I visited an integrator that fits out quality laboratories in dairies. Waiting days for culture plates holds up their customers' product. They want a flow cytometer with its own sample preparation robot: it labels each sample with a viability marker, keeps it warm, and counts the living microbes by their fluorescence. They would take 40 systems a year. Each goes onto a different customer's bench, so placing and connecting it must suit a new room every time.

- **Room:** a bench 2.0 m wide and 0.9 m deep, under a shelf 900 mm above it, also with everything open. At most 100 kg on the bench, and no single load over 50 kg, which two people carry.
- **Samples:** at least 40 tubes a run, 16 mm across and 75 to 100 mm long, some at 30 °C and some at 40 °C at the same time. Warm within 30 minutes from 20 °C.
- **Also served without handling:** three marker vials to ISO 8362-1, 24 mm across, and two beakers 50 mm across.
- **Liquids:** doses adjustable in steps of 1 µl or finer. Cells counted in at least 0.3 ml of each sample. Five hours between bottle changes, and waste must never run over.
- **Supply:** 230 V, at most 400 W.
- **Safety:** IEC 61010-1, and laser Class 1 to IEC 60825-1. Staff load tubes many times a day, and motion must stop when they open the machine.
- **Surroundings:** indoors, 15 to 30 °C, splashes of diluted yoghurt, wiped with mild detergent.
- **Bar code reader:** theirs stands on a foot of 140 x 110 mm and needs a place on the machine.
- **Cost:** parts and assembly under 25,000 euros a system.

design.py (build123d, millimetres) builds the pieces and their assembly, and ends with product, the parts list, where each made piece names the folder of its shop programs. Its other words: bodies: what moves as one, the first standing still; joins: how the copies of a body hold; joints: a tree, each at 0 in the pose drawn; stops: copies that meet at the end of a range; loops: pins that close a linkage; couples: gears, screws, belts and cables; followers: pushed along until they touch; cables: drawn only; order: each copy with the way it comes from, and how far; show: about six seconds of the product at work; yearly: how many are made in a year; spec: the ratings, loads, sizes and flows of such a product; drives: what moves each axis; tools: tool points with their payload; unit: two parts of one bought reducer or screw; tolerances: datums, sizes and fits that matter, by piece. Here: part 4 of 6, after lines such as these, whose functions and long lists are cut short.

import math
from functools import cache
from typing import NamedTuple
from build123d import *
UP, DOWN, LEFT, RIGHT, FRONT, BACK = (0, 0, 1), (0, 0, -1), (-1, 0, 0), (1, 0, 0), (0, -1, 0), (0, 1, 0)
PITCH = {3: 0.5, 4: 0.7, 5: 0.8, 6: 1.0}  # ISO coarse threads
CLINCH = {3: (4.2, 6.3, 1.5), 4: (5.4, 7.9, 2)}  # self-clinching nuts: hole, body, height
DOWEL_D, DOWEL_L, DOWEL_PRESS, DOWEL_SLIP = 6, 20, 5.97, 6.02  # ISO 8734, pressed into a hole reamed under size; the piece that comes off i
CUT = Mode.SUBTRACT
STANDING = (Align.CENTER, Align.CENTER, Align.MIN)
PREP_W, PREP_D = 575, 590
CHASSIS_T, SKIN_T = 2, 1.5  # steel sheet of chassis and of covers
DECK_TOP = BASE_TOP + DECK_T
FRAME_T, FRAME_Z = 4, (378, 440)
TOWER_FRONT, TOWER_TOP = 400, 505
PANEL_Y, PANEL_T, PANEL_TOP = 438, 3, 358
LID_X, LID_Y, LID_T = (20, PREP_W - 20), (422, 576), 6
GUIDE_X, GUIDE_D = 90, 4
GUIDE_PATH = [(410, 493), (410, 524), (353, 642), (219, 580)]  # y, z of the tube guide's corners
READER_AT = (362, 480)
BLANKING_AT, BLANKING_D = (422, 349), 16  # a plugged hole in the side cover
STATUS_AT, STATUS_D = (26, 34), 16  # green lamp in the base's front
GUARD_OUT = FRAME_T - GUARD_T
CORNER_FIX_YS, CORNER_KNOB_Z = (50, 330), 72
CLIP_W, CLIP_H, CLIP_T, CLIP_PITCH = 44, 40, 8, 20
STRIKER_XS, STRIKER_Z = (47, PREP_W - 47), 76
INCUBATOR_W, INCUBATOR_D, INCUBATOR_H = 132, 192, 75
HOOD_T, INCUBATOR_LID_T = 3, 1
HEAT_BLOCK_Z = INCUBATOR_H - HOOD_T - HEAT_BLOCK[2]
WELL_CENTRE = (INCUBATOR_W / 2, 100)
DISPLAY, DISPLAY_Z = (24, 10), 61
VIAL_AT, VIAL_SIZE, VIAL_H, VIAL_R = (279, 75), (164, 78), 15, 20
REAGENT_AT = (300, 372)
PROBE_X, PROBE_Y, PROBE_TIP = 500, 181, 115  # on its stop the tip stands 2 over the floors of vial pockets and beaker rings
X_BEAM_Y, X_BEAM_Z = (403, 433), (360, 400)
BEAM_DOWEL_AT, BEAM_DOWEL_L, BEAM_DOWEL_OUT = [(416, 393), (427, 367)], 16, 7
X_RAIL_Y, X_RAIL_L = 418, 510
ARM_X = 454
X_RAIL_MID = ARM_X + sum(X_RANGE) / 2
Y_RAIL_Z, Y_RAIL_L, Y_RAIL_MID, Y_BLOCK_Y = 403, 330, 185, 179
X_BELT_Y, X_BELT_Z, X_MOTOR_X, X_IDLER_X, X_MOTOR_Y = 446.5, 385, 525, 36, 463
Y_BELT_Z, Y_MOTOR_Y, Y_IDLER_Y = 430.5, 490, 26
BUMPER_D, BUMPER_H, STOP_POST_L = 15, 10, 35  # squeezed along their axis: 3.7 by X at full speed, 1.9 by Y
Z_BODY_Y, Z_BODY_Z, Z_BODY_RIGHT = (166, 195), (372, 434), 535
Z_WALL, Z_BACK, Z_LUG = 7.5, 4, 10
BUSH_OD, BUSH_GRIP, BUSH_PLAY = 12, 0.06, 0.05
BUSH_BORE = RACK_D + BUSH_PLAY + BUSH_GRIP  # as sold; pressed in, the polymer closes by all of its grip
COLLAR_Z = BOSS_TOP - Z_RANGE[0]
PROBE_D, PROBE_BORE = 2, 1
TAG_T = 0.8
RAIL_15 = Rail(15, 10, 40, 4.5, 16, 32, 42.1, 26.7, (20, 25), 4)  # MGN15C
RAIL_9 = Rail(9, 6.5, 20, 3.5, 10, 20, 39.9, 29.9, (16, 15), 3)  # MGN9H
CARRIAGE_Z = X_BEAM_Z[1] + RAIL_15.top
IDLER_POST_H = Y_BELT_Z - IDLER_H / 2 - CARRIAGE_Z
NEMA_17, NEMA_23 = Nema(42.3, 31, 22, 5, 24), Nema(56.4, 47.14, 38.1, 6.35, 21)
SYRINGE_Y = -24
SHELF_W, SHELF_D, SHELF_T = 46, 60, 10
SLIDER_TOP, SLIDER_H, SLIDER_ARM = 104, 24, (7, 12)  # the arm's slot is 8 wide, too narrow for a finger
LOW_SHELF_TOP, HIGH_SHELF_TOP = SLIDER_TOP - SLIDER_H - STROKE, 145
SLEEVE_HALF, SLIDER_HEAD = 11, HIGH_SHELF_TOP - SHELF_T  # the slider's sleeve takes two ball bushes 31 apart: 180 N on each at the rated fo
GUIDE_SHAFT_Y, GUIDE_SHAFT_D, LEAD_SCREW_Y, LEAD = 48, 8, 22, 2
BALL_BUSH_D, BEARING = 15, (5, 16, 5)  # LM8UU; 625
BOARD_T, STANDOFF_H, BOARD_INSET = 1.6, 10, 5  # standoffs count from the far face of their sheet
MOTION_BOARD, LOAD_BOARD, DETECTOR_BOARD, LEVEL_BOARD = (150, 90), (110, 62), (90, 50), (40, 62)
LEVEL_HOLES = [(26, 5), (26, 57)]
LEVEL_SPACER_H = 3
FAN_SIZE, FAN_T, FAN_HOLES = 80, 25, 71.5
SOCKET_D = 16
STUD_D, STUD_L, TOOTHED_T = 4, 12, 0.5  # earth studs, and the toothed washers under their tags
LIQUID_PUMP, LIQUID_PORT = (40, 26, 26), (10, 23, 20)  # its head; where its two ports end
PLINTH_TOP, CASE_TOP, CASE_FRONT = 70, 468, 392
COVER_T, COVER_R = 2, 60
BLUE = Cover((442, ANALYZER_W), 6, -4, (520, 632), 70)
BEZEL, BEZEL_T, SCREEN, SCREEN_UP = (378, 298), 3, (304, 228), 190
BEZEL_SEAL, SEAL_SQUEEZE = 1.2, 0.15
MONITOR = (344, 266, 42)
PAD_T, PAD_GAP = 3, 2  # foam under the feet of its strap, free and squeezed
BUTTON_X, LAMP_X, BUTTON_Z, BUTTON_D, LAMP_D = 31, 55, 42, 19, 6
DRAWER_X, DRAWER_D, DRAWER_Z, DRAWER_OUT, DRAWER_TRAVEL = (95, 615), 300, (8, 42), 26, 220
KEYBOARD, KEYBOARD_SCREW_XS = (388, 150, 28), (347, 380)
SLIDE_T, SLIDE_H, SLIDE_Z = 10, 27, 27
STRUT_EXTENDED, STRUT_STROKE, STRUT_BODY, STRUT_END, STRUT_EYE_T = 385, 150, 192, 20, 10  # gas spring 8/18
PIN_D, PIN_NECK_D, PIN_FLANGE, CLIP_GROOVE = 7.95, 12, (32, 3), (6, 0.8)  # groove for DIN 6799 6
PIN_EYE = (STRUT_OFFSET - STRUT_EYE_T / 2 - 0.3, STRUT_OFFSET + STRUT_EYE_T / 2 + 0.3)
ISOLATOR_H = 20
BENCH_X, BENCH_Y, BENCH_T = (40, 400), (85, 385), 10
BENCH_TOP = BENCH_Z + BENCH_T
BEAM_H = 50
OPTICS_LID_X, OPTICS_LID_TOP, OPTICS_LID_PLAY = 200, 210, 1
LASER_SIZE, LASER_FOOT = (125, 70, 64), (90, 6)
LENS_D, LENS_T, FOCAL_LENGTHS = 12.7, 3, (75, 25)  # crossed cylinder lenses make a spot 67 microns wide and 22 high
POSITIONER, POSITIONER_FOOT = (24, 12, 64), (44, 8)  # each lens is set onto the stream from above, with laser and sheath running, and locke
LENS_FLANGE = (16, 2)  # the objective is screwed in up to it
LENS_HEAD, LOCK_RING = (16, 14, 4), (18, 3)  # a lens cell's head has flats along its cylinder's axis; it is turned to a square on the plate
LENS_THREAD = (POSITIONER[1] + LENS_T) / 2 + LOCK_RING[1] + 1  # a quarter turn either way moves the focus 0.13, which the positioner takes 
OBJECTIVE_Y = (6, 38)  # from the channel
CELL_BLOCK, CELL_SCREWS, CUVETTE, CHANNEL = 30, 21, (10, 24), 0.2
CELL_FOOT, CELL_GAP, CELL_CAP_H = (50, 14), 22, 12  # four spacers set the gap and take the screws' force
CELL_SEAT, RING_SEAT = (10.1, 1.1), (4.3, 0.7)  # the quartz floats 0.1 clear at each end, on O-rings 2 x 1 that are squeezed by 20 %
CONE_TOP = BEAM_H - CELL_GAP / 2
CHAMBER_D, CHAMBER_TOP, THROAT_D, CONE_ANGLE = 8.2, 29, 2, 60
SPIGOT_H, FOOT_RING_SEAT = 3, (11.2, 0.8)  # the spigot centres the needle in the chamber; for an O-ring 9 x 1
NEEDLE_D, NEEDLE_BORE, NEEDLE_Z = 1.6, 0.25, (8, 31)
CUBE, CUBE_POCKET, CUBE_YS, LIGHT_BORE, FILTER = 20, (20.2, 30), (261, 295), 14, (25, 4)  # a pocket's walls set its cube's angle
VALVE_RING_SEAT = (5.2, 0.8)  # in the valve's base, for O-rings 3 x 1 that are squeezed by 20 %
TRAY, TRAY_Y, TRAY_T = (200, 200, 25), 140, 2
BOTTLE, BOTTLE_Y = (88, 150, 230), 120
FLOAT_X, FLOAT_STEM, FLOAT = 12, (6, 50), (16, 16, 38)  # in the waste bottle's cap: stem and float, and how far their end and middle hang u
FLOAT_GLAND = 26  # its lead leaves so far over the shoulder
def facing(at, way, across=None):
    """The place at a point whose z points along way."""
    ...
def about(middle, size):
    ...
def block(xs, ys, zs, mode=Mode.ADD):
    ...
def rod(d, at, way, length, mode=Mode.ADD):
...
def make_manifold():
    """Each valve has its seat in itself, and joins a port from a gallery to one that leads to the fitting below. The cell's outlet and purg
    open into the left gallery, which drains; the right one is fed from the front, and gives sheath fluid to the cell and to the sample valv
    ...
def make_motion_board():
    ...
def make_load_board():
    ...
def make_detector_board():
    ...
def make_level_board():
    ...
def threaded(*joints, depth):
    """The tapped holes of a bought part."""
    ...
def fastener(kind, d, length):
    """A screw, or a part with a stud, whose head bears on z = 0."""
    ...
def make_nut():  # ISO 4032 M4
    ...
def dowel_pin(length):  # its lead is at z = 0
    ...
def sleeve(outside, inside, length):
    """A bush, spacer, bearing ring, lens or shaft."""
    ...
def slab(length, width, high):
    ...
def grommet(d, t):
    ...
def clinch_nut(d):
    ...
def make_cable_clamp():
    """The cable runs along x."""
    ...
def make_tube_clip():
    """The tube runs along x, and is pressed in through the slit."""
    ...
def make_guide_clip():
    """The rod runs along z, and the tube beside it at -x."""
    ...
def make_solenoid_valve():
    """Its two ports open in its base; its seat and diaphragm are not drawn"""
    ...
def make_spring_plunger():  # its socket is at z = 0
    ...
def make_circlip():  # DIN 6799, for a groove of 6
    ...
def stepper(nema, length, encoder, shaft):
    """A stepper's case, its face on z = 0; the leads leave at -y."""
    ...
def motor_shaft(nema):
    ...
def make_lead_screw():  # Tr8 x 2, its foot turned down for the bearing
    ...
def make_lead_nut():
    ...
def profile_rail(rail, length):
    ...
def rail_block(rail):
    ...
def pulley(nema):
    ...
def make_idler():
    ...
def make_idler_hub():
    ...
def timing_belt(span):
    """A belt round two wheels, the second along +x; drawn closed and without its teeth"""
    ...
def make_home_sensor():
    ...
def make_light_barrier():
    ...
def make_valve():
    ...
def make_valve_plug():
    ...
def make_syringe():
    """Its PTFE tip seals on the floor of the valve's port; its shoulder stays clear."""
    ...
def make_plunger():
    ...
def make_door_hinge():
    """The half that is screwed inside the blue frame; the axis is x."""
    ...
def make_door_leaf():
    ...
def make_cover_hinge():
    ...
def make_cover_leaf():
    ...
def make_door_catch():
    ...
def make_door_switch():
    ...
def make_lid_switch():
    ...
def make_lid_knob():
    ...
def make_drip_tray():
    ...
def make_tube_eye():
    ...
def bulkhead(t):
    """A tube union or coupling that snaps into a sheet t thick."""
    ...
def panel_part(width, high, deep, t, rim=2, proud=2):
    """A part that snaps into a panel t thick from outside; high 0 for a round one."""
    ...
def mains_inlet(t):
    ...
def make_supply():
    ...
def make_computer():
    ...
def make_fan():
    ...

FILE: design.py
@cache
def make_fan_guard():
    zs = (-CHASSIS_T - FAN_GUARD_T, -CHASSIS_T)
    with BuildPart() as guard:
        prism("Z", rounded(about(0, FAN_SIZE + 4), about(0, FAN_SIZE + 4), 5), zs)
        with Locations((0, 0, sum(zs) / 2)), GridLocations(0, 8, 1, 8):
            Box(60, 5, FAN_GUARD_T, mode=CUT)
        clearance(CASE_FAN_SCREWS)
    return guard.part


@cache
def bottle(width, deep, high, neck):
    with BuildPart() as flask:
        for wall, mode in ((0, Mode.ADD), (1.5, CUT)):
            with BuildPart(mode=mode) as body:
                prism("Z", rounded(about(0, width - 2 * wall), about(0, deep - 2 * wall), min(width / 2 - 0.5, 20) - wall), (wall, high - wall))
                fillet(body.faces().sort_by(Axis.Z)[-1].edges(), (5 if width < 50 else 15) - wall)
        rod(neck, (0, 0, high), UP, 12)
        bore(neck - 4, (0, 0, high + 12), DOWN, 14)
    return flask.part


@cache
def bottle_cap(neck):
    with BuildPart() as cap:
        rod(neck + 8, (0, 0, 2), UP, 18)
        bore(neck, (0, 0, 2), UP, 10)
        bore(7, (0, 0, 2), UP, 18)
    return cap.part


@cache
def make_float_switch_cap():
    """Closes the waste bottle; its float rises at 2.3 l and opens a reed contact. Float and free-turning core are drawn as one with it"""
    (stem, reach), (across, high, under) = FLOAT_STEM, FLOAT
    with BuildPart() as cap:
        add(bottle_cap(45))
        rod(stem, (FLOAT_X, 0, -reach), UP, reach + FLOAT_GLAND)
        rod(across, (FLOAT_X, 0, -under - high / 2), UP, high)
        rod(stem + 4, (FLOAT_X, 0, -reach), UP, 2)  # keeps the float on
    return cap.part


@cache
def make_reader_stand():
    with BuildPart() as stand:
        with BuildSketch():
            RectangleRounded(140, 110, 45)
        extrude(amount=14)
        fillet(stand.faces().sort_by(Axis.Z)[-1].edges(), 8)
        with Locations((0, 0, 14)):
            Cone(24, 9, 14, align=STANDING)
        rod(16, (0, 0, 14), UP, 120)
        with Locations((0, 0, 130)):
            Cone(12, 22, 40, align=STANDING)
        bore(30, (0, 0, 170), DOWN, 14)
    return stand.part


@cache
def make_reader():
    with BuildPart() as reader:
        for z, width, deep in ((171, 42, 44), (186, 58, 70), (198, 76, 92), (212, 62, 80), (224, 34, 46)):
            with BuildSketch(Plane.XY.offset(z)):
                RectangleRounded(width, deep, 0.35 * width)
        loft()
        rod(29.6, (0, 0, 156), UP, 16)
    return reader.part


@cache
def make_slide_rail():
    with BuildPart() as rail:
        block((-SLIDE_T, -1), about(0, DRAWER_D), about(0, SLIDE_H))
        block((3 - SLIDE_T, 0), about(0, DRAWER_D), about(0, 18.2), CUT)
        block((3 - SLIDE_T, -5), (-DRAWER_D / 2, 5 - DRAWER_D / 2), (5, 7))  # stop
        threaded(SLIDE_RIB_SCREWS, depth=3)
    return rail.part


@cache
def make_slide_runner():
    with BuildPart() as runner:
        block((3.1 - SLIDE_T, 0), about(0, DRAWER_D), about(0, 18))
        block((-SLIDE_T, -4.5), (-DRAWER_D / 2, 5 - DRAWER_D / 2 + DRAWER_TRAVEL), (4.5, 7.5), CUT)
        threaded(SLIDE_DRAWER_SCREWS, depth=5)
    return runner.part

@cache
def make_keyboard():
    length, width, high = KEYBOARD
    with BuildPart() as keyboard:
        prism("Z", rounded((0, length), (0, width), 4), (0, high))
        with Locations((length / 2, 85, high)):
            with GridLocations(0, 19, 1, 6):
                Box(377, 16, 3, align=STANDING)
            with GridLocations(19, 0, 19, 1):
                Box(3, 120, 3, align=STANDING, mode=CUT)
        with Locations(*[(x, 12, high) for x in KEYBOARD_SCREW_XS]):  # screw heads of its case
            add(fastener(BUTTON, 3, 6))
    return keyboard.part


@cache
def make_monitor():
    with BuildPart() as monitor:
        prism("Z", rounded(about(0, BEZEL[0]), about(0, BEZEL[1]), 3), (0, BEZEL_T))
        prism("Z", rounded(about(0, MONITOR[0]), about(0, MONITOR[1]), 2), (-MONITOR[2], 0))
        block(about(0, SCREEN[0] + 2.4), about(0, SCREEN[1] + 2.4), (0, BEZEL_T), CUT)
        threaded(MONITOR_SCREWS, depth=8)
    return monitor.part


@cache
def make_bezel_seal():
    with BuildPart() as seal:
        for rim, mode in ((BEZEL_SEAL, Mode.ADD), (0, CUT)):
            prism("Z", rounded(about(0, BEZEL[0] + 2 * rim), about(0, BEZEL[1] + 2 * rim), 3 + rim), (-SEAL_SQUEEZE, BEZEL_SEAL), mode)
    return seal.part


def strut_eye(z, way):
    rod(16, (-STRUT_EYE_T / 2, 0, z), RIGHT, STRUT_EYE_T)
    block(about(0, STRUT_EYE_T), about(0, 12.8), (z, z + STRUT_END * way))
    bore(8.1, (-STRUT_EYE_T / 2, 0, z), RIGHT, STRUT_EYE_T)


@cache
def make_strut_tube():
    with BuildPart() as tube:
        strut_eye(STRUT_L, -1)
        rod(18, (0, 0, STRUT_L - STRUT_END), DOWN, STRUT_BODY)
        bore(8.06, (0, 0, STRUT_L - STRUT_END - STRUT_BODY), UP, STRUT_BODY - 6)
    return tube.part


@cache
def make_strut_rod():
    with BuildPart() as stem:
        strut_eye(0, 1)
        rod(8, (0, 0, STRUT_END), UP, STRUT_EXTENDED - STRUT_STROKE - 2 * STRUT_END - 8)
    return stem.part


@cache
def make_laser():
    length, width, high = LASER_SIZE
    with BuildPart() as laser:
        Box(length, LASER_FOOT[0], LASER_FOOT[1], align=STANDING)
        Box(length, width, high, align=STANDING)
        with Locations((0, 0, 10)), GridLocations(8, 0, 14, 1):
            Box(5, width, 24, align=STANDING, mode=CUT)  # heat sink
        bore(3, (length / 2, 0, BEAM_H), LEFT, 5)
        clearance(LASER_SCREWS)
    return laser.part


@cache
def make_positioner():
    """The light runs along y; its three adjusters stand on top."""
    width, t, high = POSITIONER
    with BuildPart() as stage:
        Box(POSITIONER_FOOT[0], t, POSITIONER_FOOT[1], align=STANDING)
        Box(width, t, high, align=STANDING)
        bore(LENS_D, (0, -t / 2, BEAM_H), BACK, t)
        for x in (-8, 0, 8):
            rod(3, (x, 0, high), UP, 4)
            rod(7, (x, 0, high + 4), UP, 7)
        clearance(POSITIONER_SCREWS)
    return stage.part


@cache
def make_objective():
    nose = 4
    with BuildPart() as barrel:
        Cone(4, LENS_D / 2, nose, align=STANDING)
        rod(LENS_D, (0, 0, nose), UP, OBJECTIVE_Y[1] - OBJECTIVE_Y[0] - nose)
        rod(LENS_FLANGE[0], (0, 0, OBJECTIVE_Y[1] - OBJECTIVE_Y[0]), UP, LENS_FLANGE[1])
    return barrel.part


@cache
def make_lens_cell():
    """The glass is at its foot, in the middle of the positioner."""
    across, flats, high = LENS_HEAD
    with BuildPart() as cell:
        rod(across, (0, 0, LENS_THREAD), UP, high)
        block(about(0, flats), about(0, across), (LENS_THREAD, LENS_THREAD + high), Mode.INTERSECT)
        rod(LENS_D, (0, 0, 0), UP, LENS_THREAD)
        bore(LENS_D - 3, (0, 0, LENS_T), UP, LENS_THREAD + high)
    return cell.part


@cache
def make_field_stop():
    with BuildPart() as stop:
        rod(FILTER[0], (0, 0, 0), DOWN, FILTER[1])
        rod(LIGHT_BORE - 0.05, (0, 0, 0), DOWN, 30)
        bore(1, (0, 0, 0), DOWN, 30)
        bore(11, (0, 0, -1), DOWN, 29)
    return stop.part


@cache
def o_ring(inside):  # cord 1
    with BuildPart() as ring:
        Torus(inside / 2 + 0.5, 0.5)
    return ring.part


@cache
def make_cuvette():
    with BuildPart() as cuvette:
        Box(CUVETTE[0], CUVETTE[0], CUVETTE[1], align=STANDING)
        Box(CHANNEL, CHANNEL, CUVETTE[1], align=STANDING, mode=CUT)
        with Locations(HERE, facing((0, 0, CUVETTE[1]), DOWN)):  # the throat goes on narrowing, without a step
            Cone(THROAT_D / 2, CHANNEL / 4, 3, align=STANDING, mode=CUT)
    return cuvette.part


@cache
def make_needle():
    length, tip = NEEDLE_Z[1] - NEEDLE_Z[0], 4
    with BuildPart() as needle:
        rod(NEEDLE_D, (0, 0, 0), UP, length - tip)
        with Locations((0, 0, length - tip)):
            Cone(NEEDLE_D / 2, NEEDLE_BORE, tip, align=STANDING)
        bore(NEEDLE_BORE, (0, 0, 0), UP, length)
    return needle.part


@cache
def make_photomultiplier():
    with BuildPart() as module:
        prism("Z", rounded((-21, 21), (-15, 15), 3), (0, PMT_SCREWS.grip))
        Box(22, 22, 50, align=STANDING)
        bore(8, (0, 0, 0), UP, 1.5)
        clearance(PMT_SCREWS)
    return module.part


@cache
def make_liquid_pump():
    x, y, z = LIQUID_PORT
    with BuildPart() as pump:
        Box(*LIQUID_PUMP, align=STANDING)
        rod(22, (0, 0, LIQUID_PUMP[2]), UP, 20)
        for side in (-1, 1):
            rod(8, (side * x, -y, z), BACK, 10)
            bore(PROBE_D, (side * x, -y, z), BACK, 10)
        threaded(SHEATH_PUMP_SCREWS, depth=9)
    return pump.part


# ================================================================ every screw and stud, where it sits in the product
def in_analyzer(joint, *places):
    return joint.each([ANALYZER * place for place in places or [HERE]])


def in_pumps(joint, place=HERE):
    return joint.each([pump * place for pump in PUMPS])


BOARDS = list(zip([MOTION_BOARD, MOTION_BOARD, LOAD_BOARD, MOTION_BOARD, LOAD_BOARD, DETECTOR_BOARD], TOWER_BOARDS + [ANALYZER * place for place in CASE_BOARDS]))
ON_STANDOFFS = [place * Pos(0, 0, STANDOFF_H) for _, place in BOARDS]
FASTENERS = {
    "Foot": [PREP_FEET, *in_analyzer(PLINTH_FEET)],
    "Deck screw": [DECK_SCREWS],
    "Deck knob": [DECK_KNOBS],
    "Mains guard screw": [TOWER_GUARD_SCREWS],
    "Upright screw": UPRIGHT_SCREWS,
    "X beam screw": X_BEAM_SCREWS,
    "Loop shelf screw": LOOP_SHELF_SCREWS,
    "Cable clamp": [SHELF_CLAMP, CARRIAGE_CLAMP, BEAM_CLAMPS, HOUSING_CLAMP, MAINS_CLAMP],
    "Panel screw": PANEL_SCREWS,
    "Rear panel screw": REAR_SCREWS,
    "Side cover screw": SIDE_SCREWS,
    "Frame screw": FRAME_SCREWS,
    "Cover screw": [BLANK_SCREWS, SILL_SCREWS, ARM_COVER_SCREWS, FLAG_SCREW, HOLDER_SCREW],
    "Lid screw": [LID_SCREWS],
    "Clip screw": CLIP_FRAME_SCREW.each(CLIPS),
    "Guard screw": CLIP_GUARD_SCREW.each(CLIPS),
    "Guard knob": GUARD_KNOB.each(GUARD_BLOCKS),
    "Guard block screw": GUARD_BLOCK_SCREWS.each(GUARD_BLOCKS),
    "Catch screw": [CATCH_SCREWS],
    "Striker": [STRIKERS.at(DOOR)],
    "Door hinge screw": DOOR_FRAME_SCREWS.each(DOOR_HINGES) + DOOR_LEAF_SCREWS.each([DOOR * place for place in DOOR_HINGES]),
    "Interlock screw": SWITCH_SCREWS.each([DOOR_SWITCH, ANALYZER * LID_SWITCH]),
    "Incubator screw": INCUBATOR_SCREWS.each(INCUBATORS),
    "Incubator hood screw": INCUBATOR_HOOD_SCREWS.each(INCUBATORS),
    "Thermal cut-out": CUT_OUT.each(INCUBATORS),
    "Thermistor": THERMISTOR.each(INCUBATORS),
    "Vial holder screw": [VIAL_SCREWS.at(Pos(*VIAL_AT, DECK_TOP))],
    "Ring screw": RING_SCREW.each(RINGS),
    "Wash station screw": [WASH_SCREWS],
    "Tube nut": VALVE_FITTING.each([pump * port for pump in PUMPS for port in VALVE_PORTS]) + [s.at(ANALYZER * CELL) for s in CELL_NUTS],
    "Block fitting": [WASH_FITTINGS, *[s.at(ANALYZER * MANIFOLD_PLACE) for s in (MANIFOLD_FITTINGS, DRAIN_FITTING, FEED_FITTING)]],
    "Needle seat": [NEEDLE_SEAT],
    "Probe nut": [PROBE_NUT],
    "Tube grip": [TUBE_GRIP.at(Pos(PROBE_X, PROBE_Y, 0))],
    "X rail screw": [X_RAIL_SCREWS],
    "Bumper": X_BUMPERS + Y_BUMPERS,
    "Stop post": [STOP_POST],
    "Stop plate screw": [STOP_PLATE_SCREWS],
    "Stop block screw": [STOP_BLOCK_SCREWS],
    "X motor plate screw": [X_PLATE_SCREWS],
    "X motor screw": [X_MOTOR_SCREWS.at(X_MOTOR)],
    "Tensioner screw": [TENSIONER_SCREWS],
    "X idler screw": [X_IDLER_SCREW.at(IDLERS[0])],
    "Y idler screw": [Y_IDLER_SCREW.at(IDLERS[1])],
    "X block screw": X_BLOCK_SCREWS.each(X_BLOCKS),
    "Y block screw": [Y_BLOCK_SCREWS.at(Y_BLOCK)],
    "X clamp screw": [X_CLAMP_SCREWS.at(JAWS[0])],
    "Y clamp screw": [Y_CLAMP_SCREWS.at(JAWS[1])],
    "Y beam screw": [Y_BEAM_SCREWS],
    "Y rail screw": [Y_RAIL_SCREWS],
    "Y motor screw": [Y_MOTOR_SCREWS.at(Y_MOTOR)],
    "Z motor screw": [Z_MOTOR_SCREWS.at(Z_MOTOR)],
    "Sensor screw": SENSOR_SCREW.each([X_SENSOR, Y_SENSOR]) + in_pumps(SENSOR_SCREW, PUMP_SENSOR),
    "Barrier screw": [BARRIER_SCREW],
    "Level board screw": [LEVEL_SCREWS.at(LEVEL_PLACE)],
    "Set screw": [X_PULLEY_GRUB.at(X_PULLEY), Y_PULLEY_GRUB.at(Y_PULLEY)],
    "Collar set screw": [COLLAR_GRUB.at(Pos(PROBE_X, PROBE_Y, COLLAR_Z))],
    "Pinion set screw": [PINION_GRUB.at(PINION)],
    "Pump screw": in_pumps(PUMP_SCREWS),
    "Shelf screw": in_pumps(LOW_SHELF_SCREWS) + in_pumps(HIGH_SHELF_SCREWS),
    "Pump motor screw": in_pumps(SCREW_MOTOR_SCREWS, SCREW_MOTOR),
    "Valve motor screw": in_pumps(VALVE_MOTOR_SCREWS, VALVE_MOTOR),
    "Lead nut screw": in_pumps(NUT_SCREWS),
    "Valve screw": in_pumps(VALVE_SCREWS),
    "Plunger screw": in_pumps(PLUNGER_SCREW),
    "Board screw": [board_screws(size).at(place) for size, place in BOARDS],
    "Supply screw": [SUPPLY_SCREWS.at(TOWER_SUPPLY), *in_analyzer(SUPPLY_SCREWS, CASE_SUPPLY), *in_analyzer(COMPUTER_SCREWS, COMPUTER)],
    "Tower fan screw": [TOWER_FAN_SCREWS.at(TOWER_FAN)],
    "Case fan screw": in_analyzer(CASE_FAN_SCREWS, CASE_FAN),
    "Plinth screw": in_analyzer(RIB_SCREWS, *RIBS) + in_analyzer(BRACKET_SCREWS),
    "Slide screw": in_analyzer(SLIDE_RIB_SCREWS, *SLIDES) + SLIDE_DRAWER_SCREWS.each([DRAWER * place for place in SLIDES]),
    "Case screw": in_analyzer(CASE_SCREWS) + in_analyzer(FLUID_SCREWS) + in_analyzer(MONITOR_SCREWS, MONITOR_PLACE) + in_analyzer(MAINS_GUARD_SCREWS) + in_analyzer(CASE_TAB_SCREWS),
    "Cover hinge screw": in_analyzer(CASE_HINGE_SCREWS, *FIXED_LEAVES) + in_analyzer(COVER_HINGE_SCREWS, *MOVING_LEAVES),
    "Strut screw": in_analyzer(STRUT_SCREW, *STRUT_PINS[:5]),
    "Isolator": in_analyzer(ISOLATORS),
    "Bench screw": in_analyzer(BENCH_SCREWS) + in_analyzer(LASER_SCREWS, LASER) + in_analyzer(DETECTOR_SCREWS, DETECTOR_BLOCK) + in_analyzer(POSITIONER_SCREWS, *POSITIONERS),
    "Cell foot screw": in_analyzer(CELL_FOOT_SCREWS, CELL),
    "Cone screw": in_analyzer(CONE_SCREWS, CELL),
    "Flow cell screw": in_analyzer(CELL_CAP_SCREWS, CELL),
    "Photomultiplier screw": in_analyzer(PMT_SCREWS, *DETECTORS),
    "Beam stop": in_analyzer(BEAM_STOP),
    "Optics lid screw": in_analyzer(OPTICS_LID_SCREWS) + in_analyzer(DETECTOR_COVER_SCREWS, DETECTOR_BLOCK),
    "Manifold screw": in_analyzer(MANIFOLD_SCREWS, MANIFOLD_PLACE),
    "Pressure sensor": in_analyzer(PRESSURE_SENSOR, MANIFOLD_PLACE),
    "Solenoid screw": in_analyzer(SOLENOID_SCREWS, *[MANIFOLD_PLACE * place for place in SOLENOIDS]),
    "Liquid pump screw": in_analyzer(SHEATH_PUMP_SCREWS, SHEATH_PUMP),
    "Waste pump screw": [WASTE_PUMP_SCREWS.at(WASTE_PUMP)],
    "Sheath filter": in_analyzer(SHEATH_FILTER),
    "Pulse damper": in_analyzer(PULSE_DAMPER),
}


def seats(name):
    return [facing(seat, s.out, s.across) for s in FASTENERS[name] for seat in s.seats]


def screw(name):
    return fastener(*FASTENERS[name][0][:3])


NUTS = [
    *[facing((GUIDE_X, GUIDE_PATH[0][0], z), way) for z, way in ((TOWER_TOP, UP), (TOWER_TOP - SKIN_T, DOWN))],
    *[DOOR * facing((x, 0, STRIKER_Z), BACK) for x in STRIKER_XS],
    *[place for s in FASTENERS["Tower fan screw"] + FASTENERS["Case fan screw"] for place in s.beyond()],
]

EARTHS = [  # each stud's sheet, its thickness and its place
    *[("Rear panel-1", SKIN_T, place) for place in TOWER_EARTHS], ("Base-1", CHASSIS_T, BASE_EARTHS[0]),
    *[("Rear case-1", CHASSIS_T, ANALYZER * place) for place in CASE_EARTHS], ("Mains guard-1", CHASSIS_T, ANALYZER * GUARD_EARTH), ("Plinth-1", CHASSIS_T, ANALYZER * PLINTH_EARTH),
    ("Tower mains guard-1", CHASSIS_T, TOWER_GUARD_EARTH), ("Base-1", CHASSIS_T, BASE_EARTHS[1]),
]
GUIDE_END = facing(GUIDE_CORNERS[-1], GUIDE_CORNERS[-1] - GUIDE_CORNERS[-2], RIGHT)
BOTTLES = [ANALYZER * Pos(x, BOTTLE_Y, PLINTH_TOP + TRAY_T) for x in LEVEL_XS]
READER = Pos(*READER_AT, TOWER_TOP + LID_T)
REAGENT, REAGENT_H = Pos(*REAGENT_AT, DECK_TOP), 75
SPACERS = [place * Pos(x, y, SKIN_T) for place in INCUBATORS for x, y, _ in INCUBATOR_SCREWS.seats]
CLINCHED = {  # each sheet, its thickness, and the joints that end in its self-clinching nuts
    "Base-1": (CHASSIS_T, [DECK_KNOBS, DECK_SCREWS, PREP_FEET, TOWER_GUARD_SCREWS]),
    "Pump panel-1": (PANEL_T, PUMP_SCREWS.each(TOWER_PUMPS)),
    "Bay cover-1": (SKIN_T, [BLANK_SCREWS]),
    "Sill-1": (SKIN_T, [SILL_SCREWS]),
    "Tower hood-1": (SKIN_T, [LID_SCREWS]),
    "Rear panel-1": (SKIN_T, []),
    "Tower mains guard-1": (CHASSIS_T, [MAINS_CLAMP]),
    "Plinth-1": (CHASSIS_T, in_analyzer(PLINTH_FEET) + in_analyzer(ISOLATORS) + in_analyzer(CASE_TAB_SCREWS) + in_analyzer(BRACKET_SCREWS)),
    **{f"Drawer rib-{k + 1}": (CHASSIS_T, in_analyzer(RIB_SCREWS, rib)) for k, rib in enumerate(RIBS)},
    "Rear case-1": (CHASSIS_T, in_analyzer(CASE_SCREWS) + in_analyzer(CASE_HINGE_SCREWS, *FIXED_LEAVES)),
    "Mains guard-1": (CHASSIS_T, in_analyzer(MAINS_GUARD_SCREWS)),
    "Fluidics plate-1": (CHASSIS_T, in_analyzer(FLUID_SCREWS) + in_analyzer(SHEATH_FILTER) + in_analyzer(PULSE_DAMPER) + in_analyzer(PUMP_SCREWS, SAMPLE_PUMP)),
    "White skin-1": (COVER_T, in_analyzer(COVER_HINGE_SCREWS, *MOVING_LEAVES[:2])),
    "White right cheek-1": (COVER_T, []),
    "Blue skin-1": (COVER_T, in_analyzer(COVER_HINGE_SCREWS, *MOVING_LEAVES[2:])),
}
INSERTS = {  # what is pressed into sheets: the sheet and the place of each copy
    **{f"Clinch nut M{d}": [(sheet, place) for sheet, (t, joints) in CLINCHED.items() for s in joints if s.d == d for place in s.beyond(t)] for d in CLINCH},
    "Standoff": [("Pump panel-1" if k < len(TOWER_BOARDS) else "Rear case-1", at) for k, (size, place) in enumerate(BOARDS) for at in standoffs(size).at(place).beyond()],
    "Earth stud": [(sheet, place) for sheet, _, place in EARTHS],
    "Strut stud": [("White right cheek-1", ANALYZER * STRUT_STUD)],
}

if __name__ == "__main__":
    assembly = Compound(children=[
        HERE * make_base(),  # Base-1
        HERE * make_deck(),  # Deck-1
        HERE * make_left_upright(),  # Left upright-1
        HERE * make_right_upright(),  # Right upright-1
        HERE * make_pump_panel(),  # Pump panel-1
        HERE * make_bay_cover(),  # Bay cover-1
        HERE * make_sill(),  # Sill-1
        HERE * make_left_side_cover(),  # Left side cover-1
        HERE * make_right_side_cover(),  # Right side cover-1
        HERE * make_tower_hood(),  # Tower hood-1
        HERE * make_tower_lid(),  # Tower lid-1
        HERE * make_rear_panel(),  # Rear panel-1
        HERE * make_tower_mains_guard(),  # Tower mains guard-1
        HERE * make_tube_guide(),  # Tube guide-1
        HERE * make_blue_frame(),  # Blue frame-1
        HERE * make_upper_guard(),  # Upper guard-1
        HERE * make_guard_roof(),  # Guard roof-1
        *[place * make_corner_guard() for place in (HERE, Pos(PREP_W, 0, CORNER_KNOB_Z - CLIP_PITCH / 2 + FRAME_Z[0]) * Rot(0, 180, 0))],  # Corner guard
        *[place * make_guard_clip() for place in CLIPS],  # Guard clip
        *[place * make_guard_block() for place in GUARD_BLOCKS],  # Guard block
        DOOR * make_door(),  # Door-1
        DOOR * make_switch_cam(),  # Switch cam-1
        *[place * make_incubator_chassis() for place in INCUBATORS],  # Incubator chassis
        *[place * make_incubator_block() for place in INCUBATORS],  # Incubator block
        *[place * make_incubator_hood() for place in INCUBATORS],  # Incubator hood
        INCUBATORS[0] * make_incubator_lid(),  # Incubator lid-1
        Pos(*VIAL_AT, DECK_TOP) * make_vial_holder(),  # Vial holder-1
        Pos(*VIAL_AT, DECK_TOP) * make_vial_plate(),  # Vial plate-1
        *[place * make_beaker_ring() for place in RINGS],  # Beaker ring
        HERE * make_wash_station(),  # Wash station-1
        HERE * make_x_beam(),  # X beam-1
        HERE * make_loop_shelf(),  # Loop shelf-1
        HERE * make_x_motor_plate(),  # X motor plate-1
        HERE * make_tensioner(),  # Tensioner-1
        HERE * make_x_carriage(),  # X carriage-1
        *[place * make_belt_jaw() for place in JAWS],  # Belt jaw
        JAWS[0] * make_x_belt_pad(),  # X belt pad-1
        JAWS[1] * make_y_belt_pad(),  # Y belt pad-1
        HERE * make_y_beam(),  # Y beam-1
        HERE * make_stop_plate(),  # Stop plate-1
        HERE * make_stop_block(),  # Stop block-1
        HERE * make_arm_cover(),  # Arm cover-1
        HERE * make_z_housing(),  # Z housing-1
        Pos(PROBE_X, PROBE_Y, 0) * make_rack(),  # Rack-1
        PINION * make_pinion(),  # Pinion-1
        Pos(PROBE_X, PROBE_Y, COLLAR_Z) * make_stop_collar(),  # Stop collar-1
        HERE * make_probe_holder(),  # Probe holder-1
        Pos(PROBE_X, PROBE_Y, PROBE_TIP) * make_probe(),  # Probe-1
        HERE * make_home_flag(),  # Home flag-1
        *[place * make_pump_plate() for place in PUMPS],  # Pump plate
        *[place * make_bearing_shelf() for place in PUMPS],  # Bearing shelf
        *[place * make_motor_shelf() for place in PUMPS],  # Motor shelf
        *[place * make_slider() for place in PUMPS],  # Slider
        ANALYZER * make_plinth(),  # Plinth-1
        *[ANALYZER * place * make_drawer_rib() for place in RIBS],  # Drawer rib
        DRAWER * make_drawer(),  # Drawer-1
        DRAWER * make_drawer_face(),  # Drawer face-1
        ANALYZER * make_rear_case(),  # Rear case-1
        ANALYZER * make_case_rib(),  # Case rib-1
        ANALYZER * make_mains_guard(),  # Mains guard-1
        ANALYZER * make_white_skin(),  # White skin-1
        ANALYZER * make_white_left_cheek(),  # White left cheek-1
        ANALYZER * make_white_right_cheek(),  # White right cheek-1
        ANALYZER * MOVING_LEAVES[0] * make_white_rib(),  # White rib-1
        ANALYZER * SCOOP * make_finger_scoop(),  # Finger scoop-1
        ANALYZER * make_blue_skin(),  # Blue skin-1
        ANALYZER * make_blue_left_cheek(),  # Blue left cheek-1
        ANALYZER * make_blue_right_cheek(),  # Blue right cheek-1
        ANALYZER * MOVING_LEAVES[2] * make_blue_rib(),  # Blue rib-1
        *[ANALYZER * cover_front(BLUE, x) * make_level_window() for x in LEVEL_XS],  # Level window
        ANALYZER * STRAP_PLACE * make_monitor_strap(),  # Monitor strap-1
        *[ANALYZER * place * make_strut_pin() for place in STRUT_PINS],  # Strut pin
        ANALYZER * make_strut_bracket(),  # Strut bracket-1
        ANALYZER * make_optical_plate(),  # Optical plate-1
        ANALYZER * make_optics_lid(),  # Optics lid-1
        ANALYZER * CELL * make_injector_foot(),  # Injector foot-1
        ANALYZER * CELL * make_sheath_cone(),  # Sheath cone-1
        ANALYZER * CELL * make_waste_cap(),  # Waste cap-1
        ANALYZER * DETECTOR_BLOCK * make_detector_block(),  # Detector block-1
        ANALYZER * DETECTOR_BLOCK * make_detector_cover(),  # Detector cover-1
        ANALYZER * make_fluidics_plate(),  # Fluidics plate-1
        ANALYZER * MANIFOLD_PLACE * make_manifold(),  # Manifold-1
        *[ON_STANDOFFS[k] * make_motion_board() for k in (0, 1, 3)],  # Motion board
        *[ON_STANDOFFS[k] * make_load_board() for k in (2, 4)],  # Load board
        ON_STANDOFFS[5] * make_detector_board(),  # Detector board-1
        LEVEL_PLACE * make_level_board(),  # Level board-1
        Pos(X_RAIL_MID, X_RAIL_Y, X_BEAM_Z[1]) * profile_rail(RAIL_15, X_RAIL_L),  # X rail-1
        *[place * rail_block(RAIL_15) for place in X_BLOCKS],  # X block
        Y_BLOCK * Pos(Y_RAIL_MID - Y_BLOCK_Y, 0, 0) * profile_rail(RAIL_9, Y_RAIL_L),  # Y rail-1
        Y_BLOCK * rail_block(RAIL_9),  # Y block-1
        *[place * dowel_pin(DOWEL_L) for place in ARM_DOWELS + [ANALYZER * CELL * p for p in CELL_DOWELS]],  # Dowel pin
        *[place * Pos(0, 0, -BEAM_DOWEL_OUT) * dowel_pin(BEAM_DOWEL_L) for place in BEAM_DOWELS],  # Beam dowel
        X_MOTOR * stepper(NEMA_23, 41, True, NEMA_23.shaft),  # X motor-1
        X_MOTOR * motor_shaft(NEMA_23),  # X motor shaft-1
        Y_MOTOR * stepper(NEMA_17, 34, True, NEMA_17.shaft),  # Y motor-1
        Y_MOTOR * motor_shaft(NEMA_17),  # Y motor shaft-1
        Z_MOTOR * stepper(NEMA_17, 48, True, NEMA_17.shaft),  # Z motor-1
        Z_MOTOR * motor_shaft(NEMA_17),  # Z motor shaft-1
        X_PULLEY * pulley(NEMA_23),  # X pulley-1
        Y_PULLEY * pulley(NEMA_17),  # Y pulley-1
        *[place * make_idler() for place in IDLERS],  # Idler
        *[place * make_idler_hub() for place in IDLERS],  # Idler hub
        Pos(ARM_X, Y_IDLER_Y, CARRIAGE_Z) * sleeve(10, 5.3, IDLER_POST_H),  # Idler post-1
        facing((X_IDLER_X, X_BELT_Y, X_BELT_Z), FRONT, RIGHT) * timing_belt(X_MOTOR_X - X_IDLER_X),  # X belt-1
        facing((ARM_X, Y_IDLER_Y, Y_BELT_Z), UP, BACK) * timing_belt(Y_MOTOR_Y - Y_IDLER_Y),  # Y belt-1
        *[Pos(PROBE_X, PROBE_Y, z) * sleeve(BUSH_OD + BUSH_GRIP, BUSH_BORE, Z_LUG) for z in (Z_BODY_Z[0], Z_BODY_Z[1] - Z_LUG)],  # Rack bush
        DRAG * make_spring_plunger(),  # Spring plunger-1
        Pos(PROBE_NUT.seats[0]) * sleeve(11, 6.4, TAG_T),  # Probe tag-1
        *[place * make_home_sensor() for place in (X_SENSOR, Y_SENSOR, *[pump * PUMP_SENSOR for pump in PUMPS])],  # Home sensor
        HERE * make_light_barrier(),  # Light barrier-1
        *[LEVEL_PLACE * Pos(x, y, -LEVEL_SPACER_H) * sleeve(6, 3.2, LEVEL_SPACER_H) for x, y in LEVEL_HOLES],  # Board spacer
        *[place * SCREW_MOTOR * stepper(NEMA_17, 34, True, 8) for place in PUMPS],  # Pump motor
        *[place * SCREW_MOTOR * make_lead_screw() for place in PUMPS],  # Lead screw
        *[place * make_lead_nut() for place in PUMPS],  # Lead nut
        *[place * Pos(0, GUIDE_SHAFT_Y, LOW_SHELF_TOP - SHELF_T + 3) * sleeve(GUIDE_SHAFT_D, 0, HIGH_SHELF_TOP - LOW_SHELF_TOP + SHELF_T - 3) for place in PUMPS],  # Guide shaft
        *[place * Pos(0, GUIDE_SHAFT_Y, top - SLIDER_H) * sleeve(BALL_BUSH_D, GUIDE_SHAFT_D + 0.04, SLIDER_H) for place in PUMPS for top in (SLIDER_TOP, SLIDER_HEAD)],  # Ball bush
        *[place * Pos(0, LEAD_SCREW_Y, LOW_SHELF_TOP - BEARING[2] - 1) * sleeve(BEARING[1], 8.6, BEARING[2]) for place in PUMPS],  # Bearing outer ring
        *[place * Pos(0, LEAD_SCREW_Y, LOW_SHELF_TOP - BEARING[2] - 1) * sleeve(8.5, BEARING[0], BEARING[2]) for place in PUMPS],  # Bearing inner ring
        *[place * VALVE_MOTOR * stepper(NEMA_17, 40, True, NEMA_17.shaft) for place in PUMPS],  # Valve motor
        *[place * VALVE_MOTOR * motor_shaft(NEMA_17) for place in PUMPS],  # Valve motor shaft
        *[place * make_valve() for place in PUMPS],  # Valve
        *[place * VALVE_MOTOR * make_valve_plug() for place in PUMPS],  # Valve plug
        *[place * Pos(0, SYRINGE_Y, 0) * make_syringe() for place in PUMPS],  # Syringe
        *[place * Pos(0, SYRINGE_Y, 0) * make_plunger() for place in PUMPS],  # Plunger
        *[place * make_door_hinge() for place in DOOR_HINGES],  # Door hinge
        *[DOOR * place * make_door_leaf() for place in DOOR_HINGES],  # Door leaf
        *[facing((x, GUARD_OUT, z), FRONT) * make_door_catch() for x, _, z in CATCH_SCREWS.seats],  # Door catch
        DOOR_SWITCH * make_door_switch(),  # Door switch-1
        Pos(PLUNGER_TIP) * sleeve(4, 0, 12),  # Switch plunger-1
        ANALYZER * LID_SWITCH * make_lid_switch(),  # Lid switch-1
        ANALYZER * facing((LID_SWITCH.position.X, BENCH_Y[1] + OPTICS_LID_PLAY, BENCH_TOP + 7), FRONT, RIGHT) * slab(30, 12, 6),  # Lid magnet-1
        INCUBATORS[0] * Pos(INCUBATOR_W / 2, INCUBATOR_D / 2, INCUBATOR_H + INCUBATOR_LID_T) * make_lid_knob(),  # Lid knob-1
        *[place * make_cable_clamp() for place in STUCK_CLAMPS],  # Stuck clamp
        GUIDE_END * make_tube_eye(),  # Tube eye-1
        *[place * make_tube_clip() for _, place in TUBE_CLIPS],  # Tube clip
        *[place * make_guide_clip() for place in GUIDE_CLIPS],  # Guide clip
        *[place * panel_part(BLANKING_D, 0, 5, SKIN_T, 4) for place in BLANKINGS],  # Blanking plug
        STATUS_LAMP * panel_part(STATUS_D, 0, 22, CHASSIS_T, 1),  # Status lamp-1
        *[Pos(seat) * bulkhead(SKIN_T) for seat in SILL_FITTINGS.seats],  # Tube union
        *[place * Rot(180, 0, 0) * bulkhead(CHASSIS_T) for place in BASE_COUPLINGS + [ANALYZER * p for p in PLINTH_COUPLINGS]],  # Quick coupling
        *[place * Pos(*WELL_CENTRE, HEAT_BLOCK_Z - 1.5) * slab(84, 76, 1.5) for place in INCUBATORS],  # Heater mat
        *[place * sleeve(10, 4.3, HEAT_BLOCK_Z - SKIN_T) for place in SPACERS],  # Block spacer
        *[place * facing((WELL_CENTRE[0], 0, DISPLAY_Z), FRONT, RIGHT) * panel_part(*DISPLAY, 14, SKIN_T, 1, 1) for place in INCUBATORS],  # Temperature display
        REAGENT * bottle(42, 42, REAGENT_H, 28),  # Reagent bottle-1
        REAGENT * Pos(0, 0, REAGENT_H) * bottle_cap(28),  # Reagent cap-1
        READER * make_reader_stand(),  # Reader stand-1
        READER * make_reader(),  # Bar code reader-1
        *[place * make_supply() for place in (TOWER_SUPPLY, ANALYZER * CASE_SUPPLY)],  # Power supply
        TOWER_INLET * mains_inlet(SKIN_T),  # Tower mains inlet-1
        ANALYZER * CASE_INLET * mains_inlet(CHASSIS_T),  # Case mains inlet-1
        TOWER_SOCKET * panel_part(SOCKET_D, 0, 22, SKIN_T, 2, 8),  # Tower data socket-1
        *[ANALYZER * place * panel_part(SOCKET_D, 0, 22, CHASSIS_T, 2, 8) for place in (CASE_SOCKET, READER_SOCKET)],  # Case data socket
        *[place * sleeve(STUD_D, 0, STUD_L) for _, _, place in EARTHS],  # Earth stud
        *[place * Pos(0, 0, t) * sleeve(8, 4.3, TOOTHED_T) for _, t, place in EARTHS],  # Toothed washer
        *[place * Pos(0, 0, t + TOOTHED_T) * sleeve(9, 4.3, TAG_T) for _, t, place in EARTHS],  # Earth tag
        *[place * Pos(0, 0, t + TOOTHED_T + TAG_T) * make_nut() for _, t, place in EARTHS],  # Earth nut
        *[place * make_fan() for place in (TOWER_FAN, ANALYZER * CASE_FAN)],  # Fan
        ANALYZER * CASE_FAN * make_fan_guard(),  # Fan guard-1
        ANALYZER * COMPUTER * make_computer(),  # Computer-1
        ANALYZER * facing((BUTTON_X, 0, BUTTON_Z), FRONT) * panel_part(BUTTON_D, 0, 28, CHASSIS_T, 1.5),  # Power button-1
        ANALYZER * facing((LAMP_X, 0, BUTTON_Z), FRONT) * panel_part(LAMP_D, 0, 14, CHASSIS_T, 0.8),  # Pilot lamp-1
        *[ANALYZER * place * make_slide_rail() for place in SLIDES],  # Slide rail
        *[DRAWER * place * make_slide_runner() for place in SLIDES],  # Slide runner
        DRAWER * Pos(DRAWER_X[0] + 7, 2, DRAWER_Z[0] + SKIN_T) * make_keyboard(),  # Keyboard-1
        ANALYZER * MONITOR_PLACE * make_monitor(),  # Monitor-1

        ANALYZER * MONITOR_PLACE * slab(*SCREEN, BEZEL_T - 0.5),  # Screen glass-1
        ANALYZER * MONITOR_PLACE * make_bezel_seal(),  # Bezel seal-1
        *[ANALYZER * place * make_cover_hinge() for place in FIXED_LEAVES],  # Cover hinge
        *[ANALYZER * place * make_cover_leaf() for place in MOVING_LEAVES],  # Cover leaf
        *[ANALYZER * place * make_strut_tube() for place in STRUTS[::2]],  # White gas spring
        *[ANALYZER * place * make_strut_rod() for place in STRUTS[::2]],  # White gas spring rod
        ANALYZER * STRUT_STUD * sleeve(STRUT_SCREW.d, 0, STRUT_SCREW.length),  # Strut stud-1
        ANALYZER * STRUTS[1] * make_strut_tube(),  # Blue gas spring-1
        ANALYZER * STRUTS[1] * make_strut_rod(),  # Blue gas spring rod-1
        *[ANALYZER * place * Pos(0, 0, PIN_FLANGE[1] + 0.3) * sleeve(20, PIN_NECK_D + 0.2, 2) for place in STRUT_PINS],  # Stay eye
        *[ANALYZER * STRAP_PLACE * Pos(x, 0, -COVER_T - PAD_GAP) * slab(STRAP_FOOT - 4, STRAP_W, PAD_T) for x in about(0, 2 * STRAP_SIDE + STRAP_FOOT + 4)],  # Strap pad
        ANALYZER * LASER * make_laser(),  # Laser-1
        *[ANALYZER * place * make_positioner() for place in POSITIONERS],  # Lens positioner
        *[ANALYZER * place * make_lens_cell() for place in LENSES],  # Lens
        *[ANALYZER * place * Pos(0, 0, (POSITIONER[1] + LENS_T) / 2) * sleeve(LOCK_RING[0], LENS_D, LOCK_RING[1]) for place in LENSES],  # Lens lock ring
        ANALYZER * CELL * facing((0, OBJECTIVE_Y[0], BEAM_H), BACK) * make_objective(),  # Objective-1
        ANALYZER * FIELD_STOP * make_field_stop(),  # Field stop-1
        ANALYZER * CELL * Pos(0, 0, BEAM_H - CUVETTE[1] / 2) * make_cuvette(),  # Flow cell-1
        *[ANALYZER * CELL * Pos(0, 0, z) * o_ring(THROAT_D) for z in about(BEAM_H, (CUVETTE[1] + CELL_GAP) / 2 + CELL_SEAT[1] + RING_SEAT[1])],  # Cell seal
        ANALYZER * CELL * Pos(0, 0, CELL_FOOT[1] + FOOT_RING_SEAT[1] / 2) * o_ring(9),  # Chamber seal-1
        *[ANALYZER * CELL * Pos(x, y, CONE_TOP) * sleeve(6, 3.2, CELL_GAP) for x, y in CELL_CORNERS],  # Cell spacer
        ANALYZER * CELL * Pos(0, 0, NEEDLE_Z[0]) * make_needle(),  # Needle-1
        *[ANALYZER * DETECTOR_BLOCK * Pos(0, y, BEAM_H - CUBE / 2) * slab(CUBE, CUBE, CUBE) for y in CUBE_YS],  # Dichroic cube
        *[ANALYZER * place * Pos(0, 0, -FILTER[1]) * sleeve(FILTER[0], 0, FILTER[1]) for place in DETECTORS],  # Bandpass filter
        *[ANALYZER * place * make_photomultiplier() for place in DETECTORS],  # Photomultiplier
        *[place * make_liquid_pump() for place in (WASTE_PUMP, ANALYZER * SHEATH_PUMP)],  # Liquid pump
        *[ANALYZER * MANIFOLD_PLACE * place * make_solenoid_valve() for place in SOLENOIDS],  # Solenoid valve
        *[ANALYZER * MANIFOLD_PLACE * place * port * Pos(0, 0, VALVE_RING_SEAT[1] / 2) * o_ring(3) for place in SOLENOIDS for port in SOLENOID_PORTS],  # Valve seal
        ANALYZER * Pos(BAY_MID, TRAY_Y, PLINTH_TOP) * make_drip_tray(),  # Drip tray-1
        *[place * bottle(*BOTTLE, 45) for place in BOTTLES],  # Fluid bottle
        BOTTLES[0] * Pos(0, 0, BOTTLE[2]) * make_float_switch_cap(),  # Float switch cap-1
        BOTTLES[1] * Pos(0, 0, BOTTLE[2]) * bottle_cap(45),  # Bottle cap-1
        *[place * grommet(*BASE_WAY[:2]) for place in BASE_WAY.places + [ANALYZER * p for p in PLINTH_WAYS.places + FLUID_WAYS.places]],  # Wide grommet
        *[place * grommet(*BASE_PORTS[:2]) for place in BASE_PORTS.places + [ANALYZER * p for p in PLINTH_PORT.places + GUARD_WAY.places]],  # Grommet
        PANEL_WAY.places[0] * grommet(*PANEL_WAY[:2]),  # Panel grommet-1
        *[place * grommet(*DECK_WAYS[:2]) for place in DECK_WAYS.places],  # Deck grommet
        *[place * make_nut() for place in NUTS],  # Nut
        *[place * clinch_nut(3) for _, place in INSERTS["Clinch nut M3"]],  # Clinch nut M3
        *[place * clinch_nut(4) for _, place in INSERTS["Clinch nut M4"]],  # Clinch nut M4
        *[place * sleeve(CLINCH[3][0], 3, STANDOFF_H) for _, place in INSERTS["Standoff"]],  # Standoff
        *[place * sleeve(7, 3.2, 0.5) for place in Y_MOTOR_SCREWS.at(Y_MOTOR).beyond(-Y_MOTOR_SCREWS.grip)],  # Washer
        *[ANALYZER * place * Pos(0, 0, PIN_EYE[1]) * make_circlip() for place in STRUT_PINS],  # Circlip
        *[place * screw("Foot") for place in seats("Foot")],  # Foot
        *[place * screw("Deck screw") for place in seats("Deck screw")],  # Deck screw
        *[place * screw("Deck knob") for place in seats("Deck knob")],  # Deck knob
        *[place * screw("Mains guard screw") for place in seats("Mains guard screw")],  # Mains guard screw
        *[place * screw("Upright screw") for place in seats("Upright screw")],  # Upright screw
        *[place * screw("X beam screw") for place in seats("X beam screw")],  # X beam screw
        *[place * screw("Loop shelf screw") for place in seats("Loop shelf screw")],  # Loop shelf screw
        *[place * screw("Cable clamp") for place in seats("Cable clamp")],  # Cable clamp
        *[place * screw("Panel screw") for place in seats("Panel screw")],  # Panel screw
        *[place * screw("Rear panel screw") for place in seats("Rear panel screw")],  # Rear panel screw
        *[place * screw("Side cover screw") for place in seats("Side cover screw")],  # Side cover screw
        *[place * screw("Frame screw") for place in seats("Frame screw")],  # Frame screw
        *[place * screw("Cover screw") for place in seats("Cover screw")],  # Cover screw
        *[place * screw("Lid screw") for place in seats("Lid screw")],  # Lid screw
        *[place * screw("Clip screw") for place in seats("Clip screw")],  # Clip screw
        *[place * screw("Guard screw") for place in seats("Guard screw")],  # Guard screw
        *[place * screw("Guard knob") for place in seats("Guard knob")],  # Guard knob
        *[place * screw("Guard block screw") for place in seats("Guard block screw")],  # Guard block screw
        *[place * screw("Catch screw") for place in seats("Catch screw")],  # Catch screw
        *[place * screw("Striker") for place in seats("Striker")],  # Striker
        *[place * screw("Door hinge screw") for place in seats("Door hinge screw")],  # Door hinge screw
        *[place * screw("Interlock screw") for place in seats("Interlock screw")],  # Interlock screw
        *[place * screw("Incubator screw") for place in seats("Incubator screw")],  # Incubator screw
        *[place * screw("Incubator hood screw") for place in seats("Incubator hood screw")],  # Incubator hood screw
        *[place * screw("Thermal cut-out") for place in seats("Thermal cut-out")],  # Thermal cut-out
        *[place * screw("Thermistor") for place in seats("Thermistor")],  # Thermistor
        *[place * screw("Vial holder screw") for place in seats("Vial holder screw")],  # Vial holder screw
        *[place * screw("Ring screw") for place in seats("Ring screw")],  # Ring screw
        *[place * screw("Wash station screw") for place in seats("Wash station screw")],  # Wash station screw
        *[place * screw("Tube nut") for place in seats("Tube nut")],  # Tube nut
        *[place * screw("Block fitting") for place in seats("Block fitting")],  # Block fitting
        *[place * screw("Probe nut") for place in seats("Probe nut")],  # Probe nut
        *[place * screw("Needle seat") for place in seats("Needle seat")],  # Needle seat
        *[place * screw("Tube grip") for place in seats("Tube grip")],  # Tube grip
        *[place * screw("X rail screw") for place in seats("X rail screw")],  # X rail screw
        *[place * screw("Bumper") for place in seats("Bumper")],  # Bumper
        *[place * screw("Stop post") for place in seats("Stop post")],  # Stop post
        *[place * screw("Stop plate screw") for place in seats("Stop plate screw")],  # Stop plate screw
        *[place * screw("Stop block screw") for place in seats("Stop block screw")],  # Stop block screw
        *[place * screw("X motor plate screw") for place in seats("X motor plate screw")],  # X motor plate screw
        *[place * screw("X motor screw") for place in seats("X motor screw")],  # X motor screw
        *[place * screw("Tensioner screw") for place in seats("Tensioner screw")],  # Tensioner screw
        *[place * screw("X idler screw") for place in seats("X idler screw")],  # X idler screw
        *[place * screw("Y idler screw") for place in seats("Y idler screw")],  # Y idler screw
        *[place * screw("X block screw") for place in seats("X block screw")],  # X block screw
        *[place * screw("Y block screw") for place in seats("Y block screw")],  # Y block screw
        *[place * screw("X clamp screw") for place in seats("X clamp screw")],  # X clamp screw
        *[place * screw("Y clamp screw") for place in seats("Y clamp screw")],  # Y clamp screw
        *[place * screw("Y beam screw") for place in seats("Y beam screw")],  # Y beam screw
        *[place * screw("Y rail screw") for place in seats("Y rail screw")],  # Y rail screw
        *[place * screw("Y motor screw") for place in seats("Y motor screw")],  # Y motor screw
        *[place * screw("Z motor screw") for place in seats("Z motor screw")],  # Z motor screw
        *[place * screw("Sensor screw") for place in seats("Sensor screw")],  # Sensor screw
        *[place * screw("Barrier screw") for place in seats("Barrier screw")],  # Barrier screw
        *[place * screw("Level board screw") for place in seats("Level board screw")],  # Level board screw
        *[place * screw("Set screw") for place in seats("Set screw")],  # Set screw
        *[place * screw("Collar set screw") for place in seats("Collar set screw")],  # Collar set screw
        *[place * screw("Pinion set screw") for place in seats("Pinion set screw")],  # Pinion set screw
        *[place * screw("Pump screw") for place in seats("Pump screw")],  # Pump screw
        *[place * screw("Shelf screw") for place in seats("Shelf screw")],  # Shelf screw
        *[place * screw("Pump motor screw") for place in seats("Pump motor screw")],  # Pump motor screw
        *[place * screw("Valve motor screw") for place in seats("Valve motor screw")],  # Valve motor screw
        *[place * screw("Lead nut screw") for place in seats("Lead nut screw")],  # Lead nut screw
        *[place * screw("Valve screw") for place in seats("Valve screw")],  # Valve screw
        *[place * screw("Plunger screw") for place in seats("Plunger screw")],  # Plunger screw
        *[place * screw("Board screw") for place in seats("Board screw")],  # Board screw
        *[place * screw("Supply screw") for place in seats("Supply screw")],  # Supply screw
        *[place * screw("Tower fan screw") for place in seats("Tower fan screw")],  # Tower fan screw
        *[place * screw("Case fan screw") for place in seats("Case fan screw")],  # Case fan screw
        *[place * screw("Plinth screw") for place in seats("Plinth screw")],  # Plinth screw
        *[place * screw("Slide screw") for place in seats("Slide screw")],  # Slide screw
        *[place * screw("Case screw") for place in seats("Case screw")],  # Case screw
        *[place * screw("Cover hinge screw") for place in seats("Cover hinge screw")],  # Cover hinge screw
        *[place * screw("Strut screw") for place in seats("Strut screw")],  # Strut screw
        *[place * screw("Isolator") for place in seats("Isolator")],  # Isolator
        *[place * screw("Bench screw") for place in seats("Bench screw")],  # Bench screw
        *[place * screw("Cell foot screw") for place in seats("Cell foot screw")],  # Cell foot screw
        *[place * screw("Cone screw") for place in seats("Cone screw")],  # Cone screw
        *[place * screw("Flow cell screw") for place in seats("Flow cell screw")],  # Flow cell screw
        *[place * screw("Photomultiplier screw") for place in seats("Photomultiplier screw")],  # Photomultiplier screw
        *[place * screw("Beam stop") for place in seats("Beam stop")],  # Beam stop
        *[place * screw("Optics lid screw") for place in seats("Optics lid screw")],  # Optics lid screw
        *[place * screw("Manifold screw") for place in seats("Manifold screw")],  # Manifold screw
        *[place * screw("Pressure sensor") for place in seats("Pressure sensor")],  # Pressure sensor
        *[place * screw("Solenoid screw") for place in seats("Solenoid screw")],  # Solenoid screw
        *[place * screw("Liquid pump screw") for place in seats("Liquid pump screw")],  # Liquid pump screw
        *[place * screw("Waste pump screw") for place in seats("Waste pump screw")],  # Waste pump screw
        *[place * screw("Sheath filter") for place in seats("Sheath filter")],  # Sheath filter
        *[place * screw("Pulse damper") for place in seats("Pulse damper")],  # Pulse damper
    ])


# ================================================================ the product
STEEL, STAINLESS, ALUMINIUM, SHEET_ALUMINIUM, ACETAL = "steel DC01", "stainless steel 304", "aluminium 6061-T6", "aluminium 5052-H32", "acetal (POM)"
GREY, DECK_GREY, WHITE_PAINT, BLUE_PAINT, PALE_BLUE = "#5c5b58 paint", "#676a6e paint", "#f2efe9 paint", "#22229c paint", "#9a9cd0 plastic"
NATURAL, BLACK = "anodised aluminium", "#141414 paint"
X_GUIDE = "profile rail and two carriages miniature 15, standard, 510 long, 4.61 kN"
Y_GUIDE = "profile rail and carriage miniature 9, long, 330 long, 2.55 kN"
X_STEPPER = "NEMA stepper motor 23, 56 x 41, D shaft 6.35, 0.55 N m, 1.5 A, with encoder"
Y_STEPPER = "NEMA stepper motor 17, 42 x 34, D shaft 5, 0.26 N m, 1.3 A, with encoder"
Z_STEPPER = "NEMA stepper motor 17, 42 x 48, 0.9 degree, D shaft 5, 0.55 N m, 1.5 A, with encoder"
VALVE_STEPPER = "NEMA stepper motor 17, 42 x 40, D shaft 5, 0.42 N m, 1.5 A, with encoder and index"  # the index is the valve's home
SCREW_STEPPER = "lead screw stepper motor 17 x 34, Tr8 x 2, 132 long, 0.26 N m, 1.3 A, with encoder of 1000 lines"
IDLER_UNIT = "toothed idler GT2, 25 teeth, on ball bearings, bore 5"
ROTARY_VALVE = "rotary distribution valve, syringe port and three ports with bypass, flat-bottomed M6"
GLASS_SYRINGE = "glass syringe 1 ml with PTFE seal, 60 stroke"
DOOR_HINGE = "torque hinge 62 wide with brass inserts, 1 N m"  # two of them hold the door's 1.3 N m; with its catches it takes 17 N at the notch
COVER_HINGE = "torque hinge 42 wide, 4 N m"
DOOR_INTERLOCK = "two-pole door interlock switch with plunger, 24 V 10 A, trips at 0.5, travel 2.5"
DRAWER_SLIDE = "ball bearing slide 27 x 300 with hold-in detent, 220 travel"
TOUCH_MONITOR = "panel-mount touch monitor 15 inch, 24 V 15 W"
WHITE_SPRING, BLUE_SPRING = (f"gas spring with eyes 8/18, stroke 150, length 385, {newtons} N" for newtons in (90, 60))
STUDS = {  # parts that are screwed in by their own stud: name, material, finish, grams
    "foot": ("rubber foot 24 x 6 with stud M4", "rubber", "black rubber", 5),
    "knob": ("knurled thumb screw M4 x 12, head 20", "PA6", "black plastic", 5),
    "low knob": ("low knurled thumb screw M4 x 10, head 16", "steel", "black paint", 8),
    "striker": ("striker disc 16 x 2 with stud M4", "steel", "stainless steel", 4),
    "bumper": ("rubber buffer 15 x 10 with stud M4, 70 Shore A", "rubber", "black rubber", 4),
    "post": ("hexagon standoff 8 x 35, stud and socket M4", "stainless steel 303", "stainless steel", 15),
    "clamp": ("cable clamp for 3 to 7 with stud M4", "PA6", "black plastic", 1),
    "isolator": ("rubber isolator 20 x 20, stud and socket M4", "rubber", "black rubber", 14),
    "tube nut": ("flangeless tube nut M6 with ferrule, for 2 mm tube", "PP", "#d8c890 plastic", 0.6),
    "fitting": ("compression fitting M6 with sealing ring, bored through for 2 mm tube", "PP", "#d8c890 plastic", 0.8),
    "tube grip": ("compression fitting M5, bored through for 2 mm tube", "PP", "#d8c890 plastic", 0.4),
    "needle seat": ("autosampler needle seat M6 with PTFE sleeve for a 2 mm probe, on a line of 2 x 0.5", "stainless steel 316", "stainless steel", 7),
    "probe nut": ("compression fitting M6, bored through for a 2 mm probe", "stainless steel 316", "stainless steel", 7),
    "pressure sensor": ("pressure sensor 0 to 1 bar, 24 V 0.1 W, output 0 to 5 V, M6 with sealing ring", "stainless steel 316", "stainless steel", 25),
    "cut-out": ("bimetal thermal cut-out 60 C, 10 A, stud M4", "aluminium 6061", "aluminium", 6),
    "thermistor": ("thermistor probe 10k, stud M4", "brass", "brass", 3),
    "beam stop": ("laser beam dump on a post, stud M4", "aluminium 6061", "black paint", 10),
    "filter": ("in-line filter 0.1 micron with ports for 2 mm tube, in a clip with stud M4", "PP", "white plastic", 35),
    "damper": ("diaphragm pulsation damper with ports for 2 mm tube, in a clip with stud M4", "PP", "white plastic", 30),
}


def thread(d, at, way, length, male=False, pitch=None):
    return {"male": male, "d": d, "pitch": pitch or PITCH[d], "from": tuple(at), "to": tuple(Vector(at) + Vector(way) * length)}


def holes(joint, depth):
    return [thread(joint.d, Vector(seat) - Vector(joint.out) * joint.grip, -Vector(joint.out), depth) for seat in joint.seats]


def made(folder, material, finish, **more):
    return {"folder": folder, "material": material, "finish": finish, **more}


def bought(name, material, finish, grams, **more):
    return {"bought": name, "material": material, "finish": finish, "grams": grams, **more}


def fastener_entry(kind, d, length):
    if kind not in STUDS:
        return {"bought": f"{kind} M{d}x{length}", "finish": "stainless steel"}
    socket = [thread(d, (0, 0, high), DOWN, 8) for name, high in (("isolator", ISOLATOR_H), ("post", STOP_POST_L)) if name == kind]
    return bought(*STUDS[kind], threads=[thread(d, (0, 0, 0), DOWN, length, male=True), *socket])
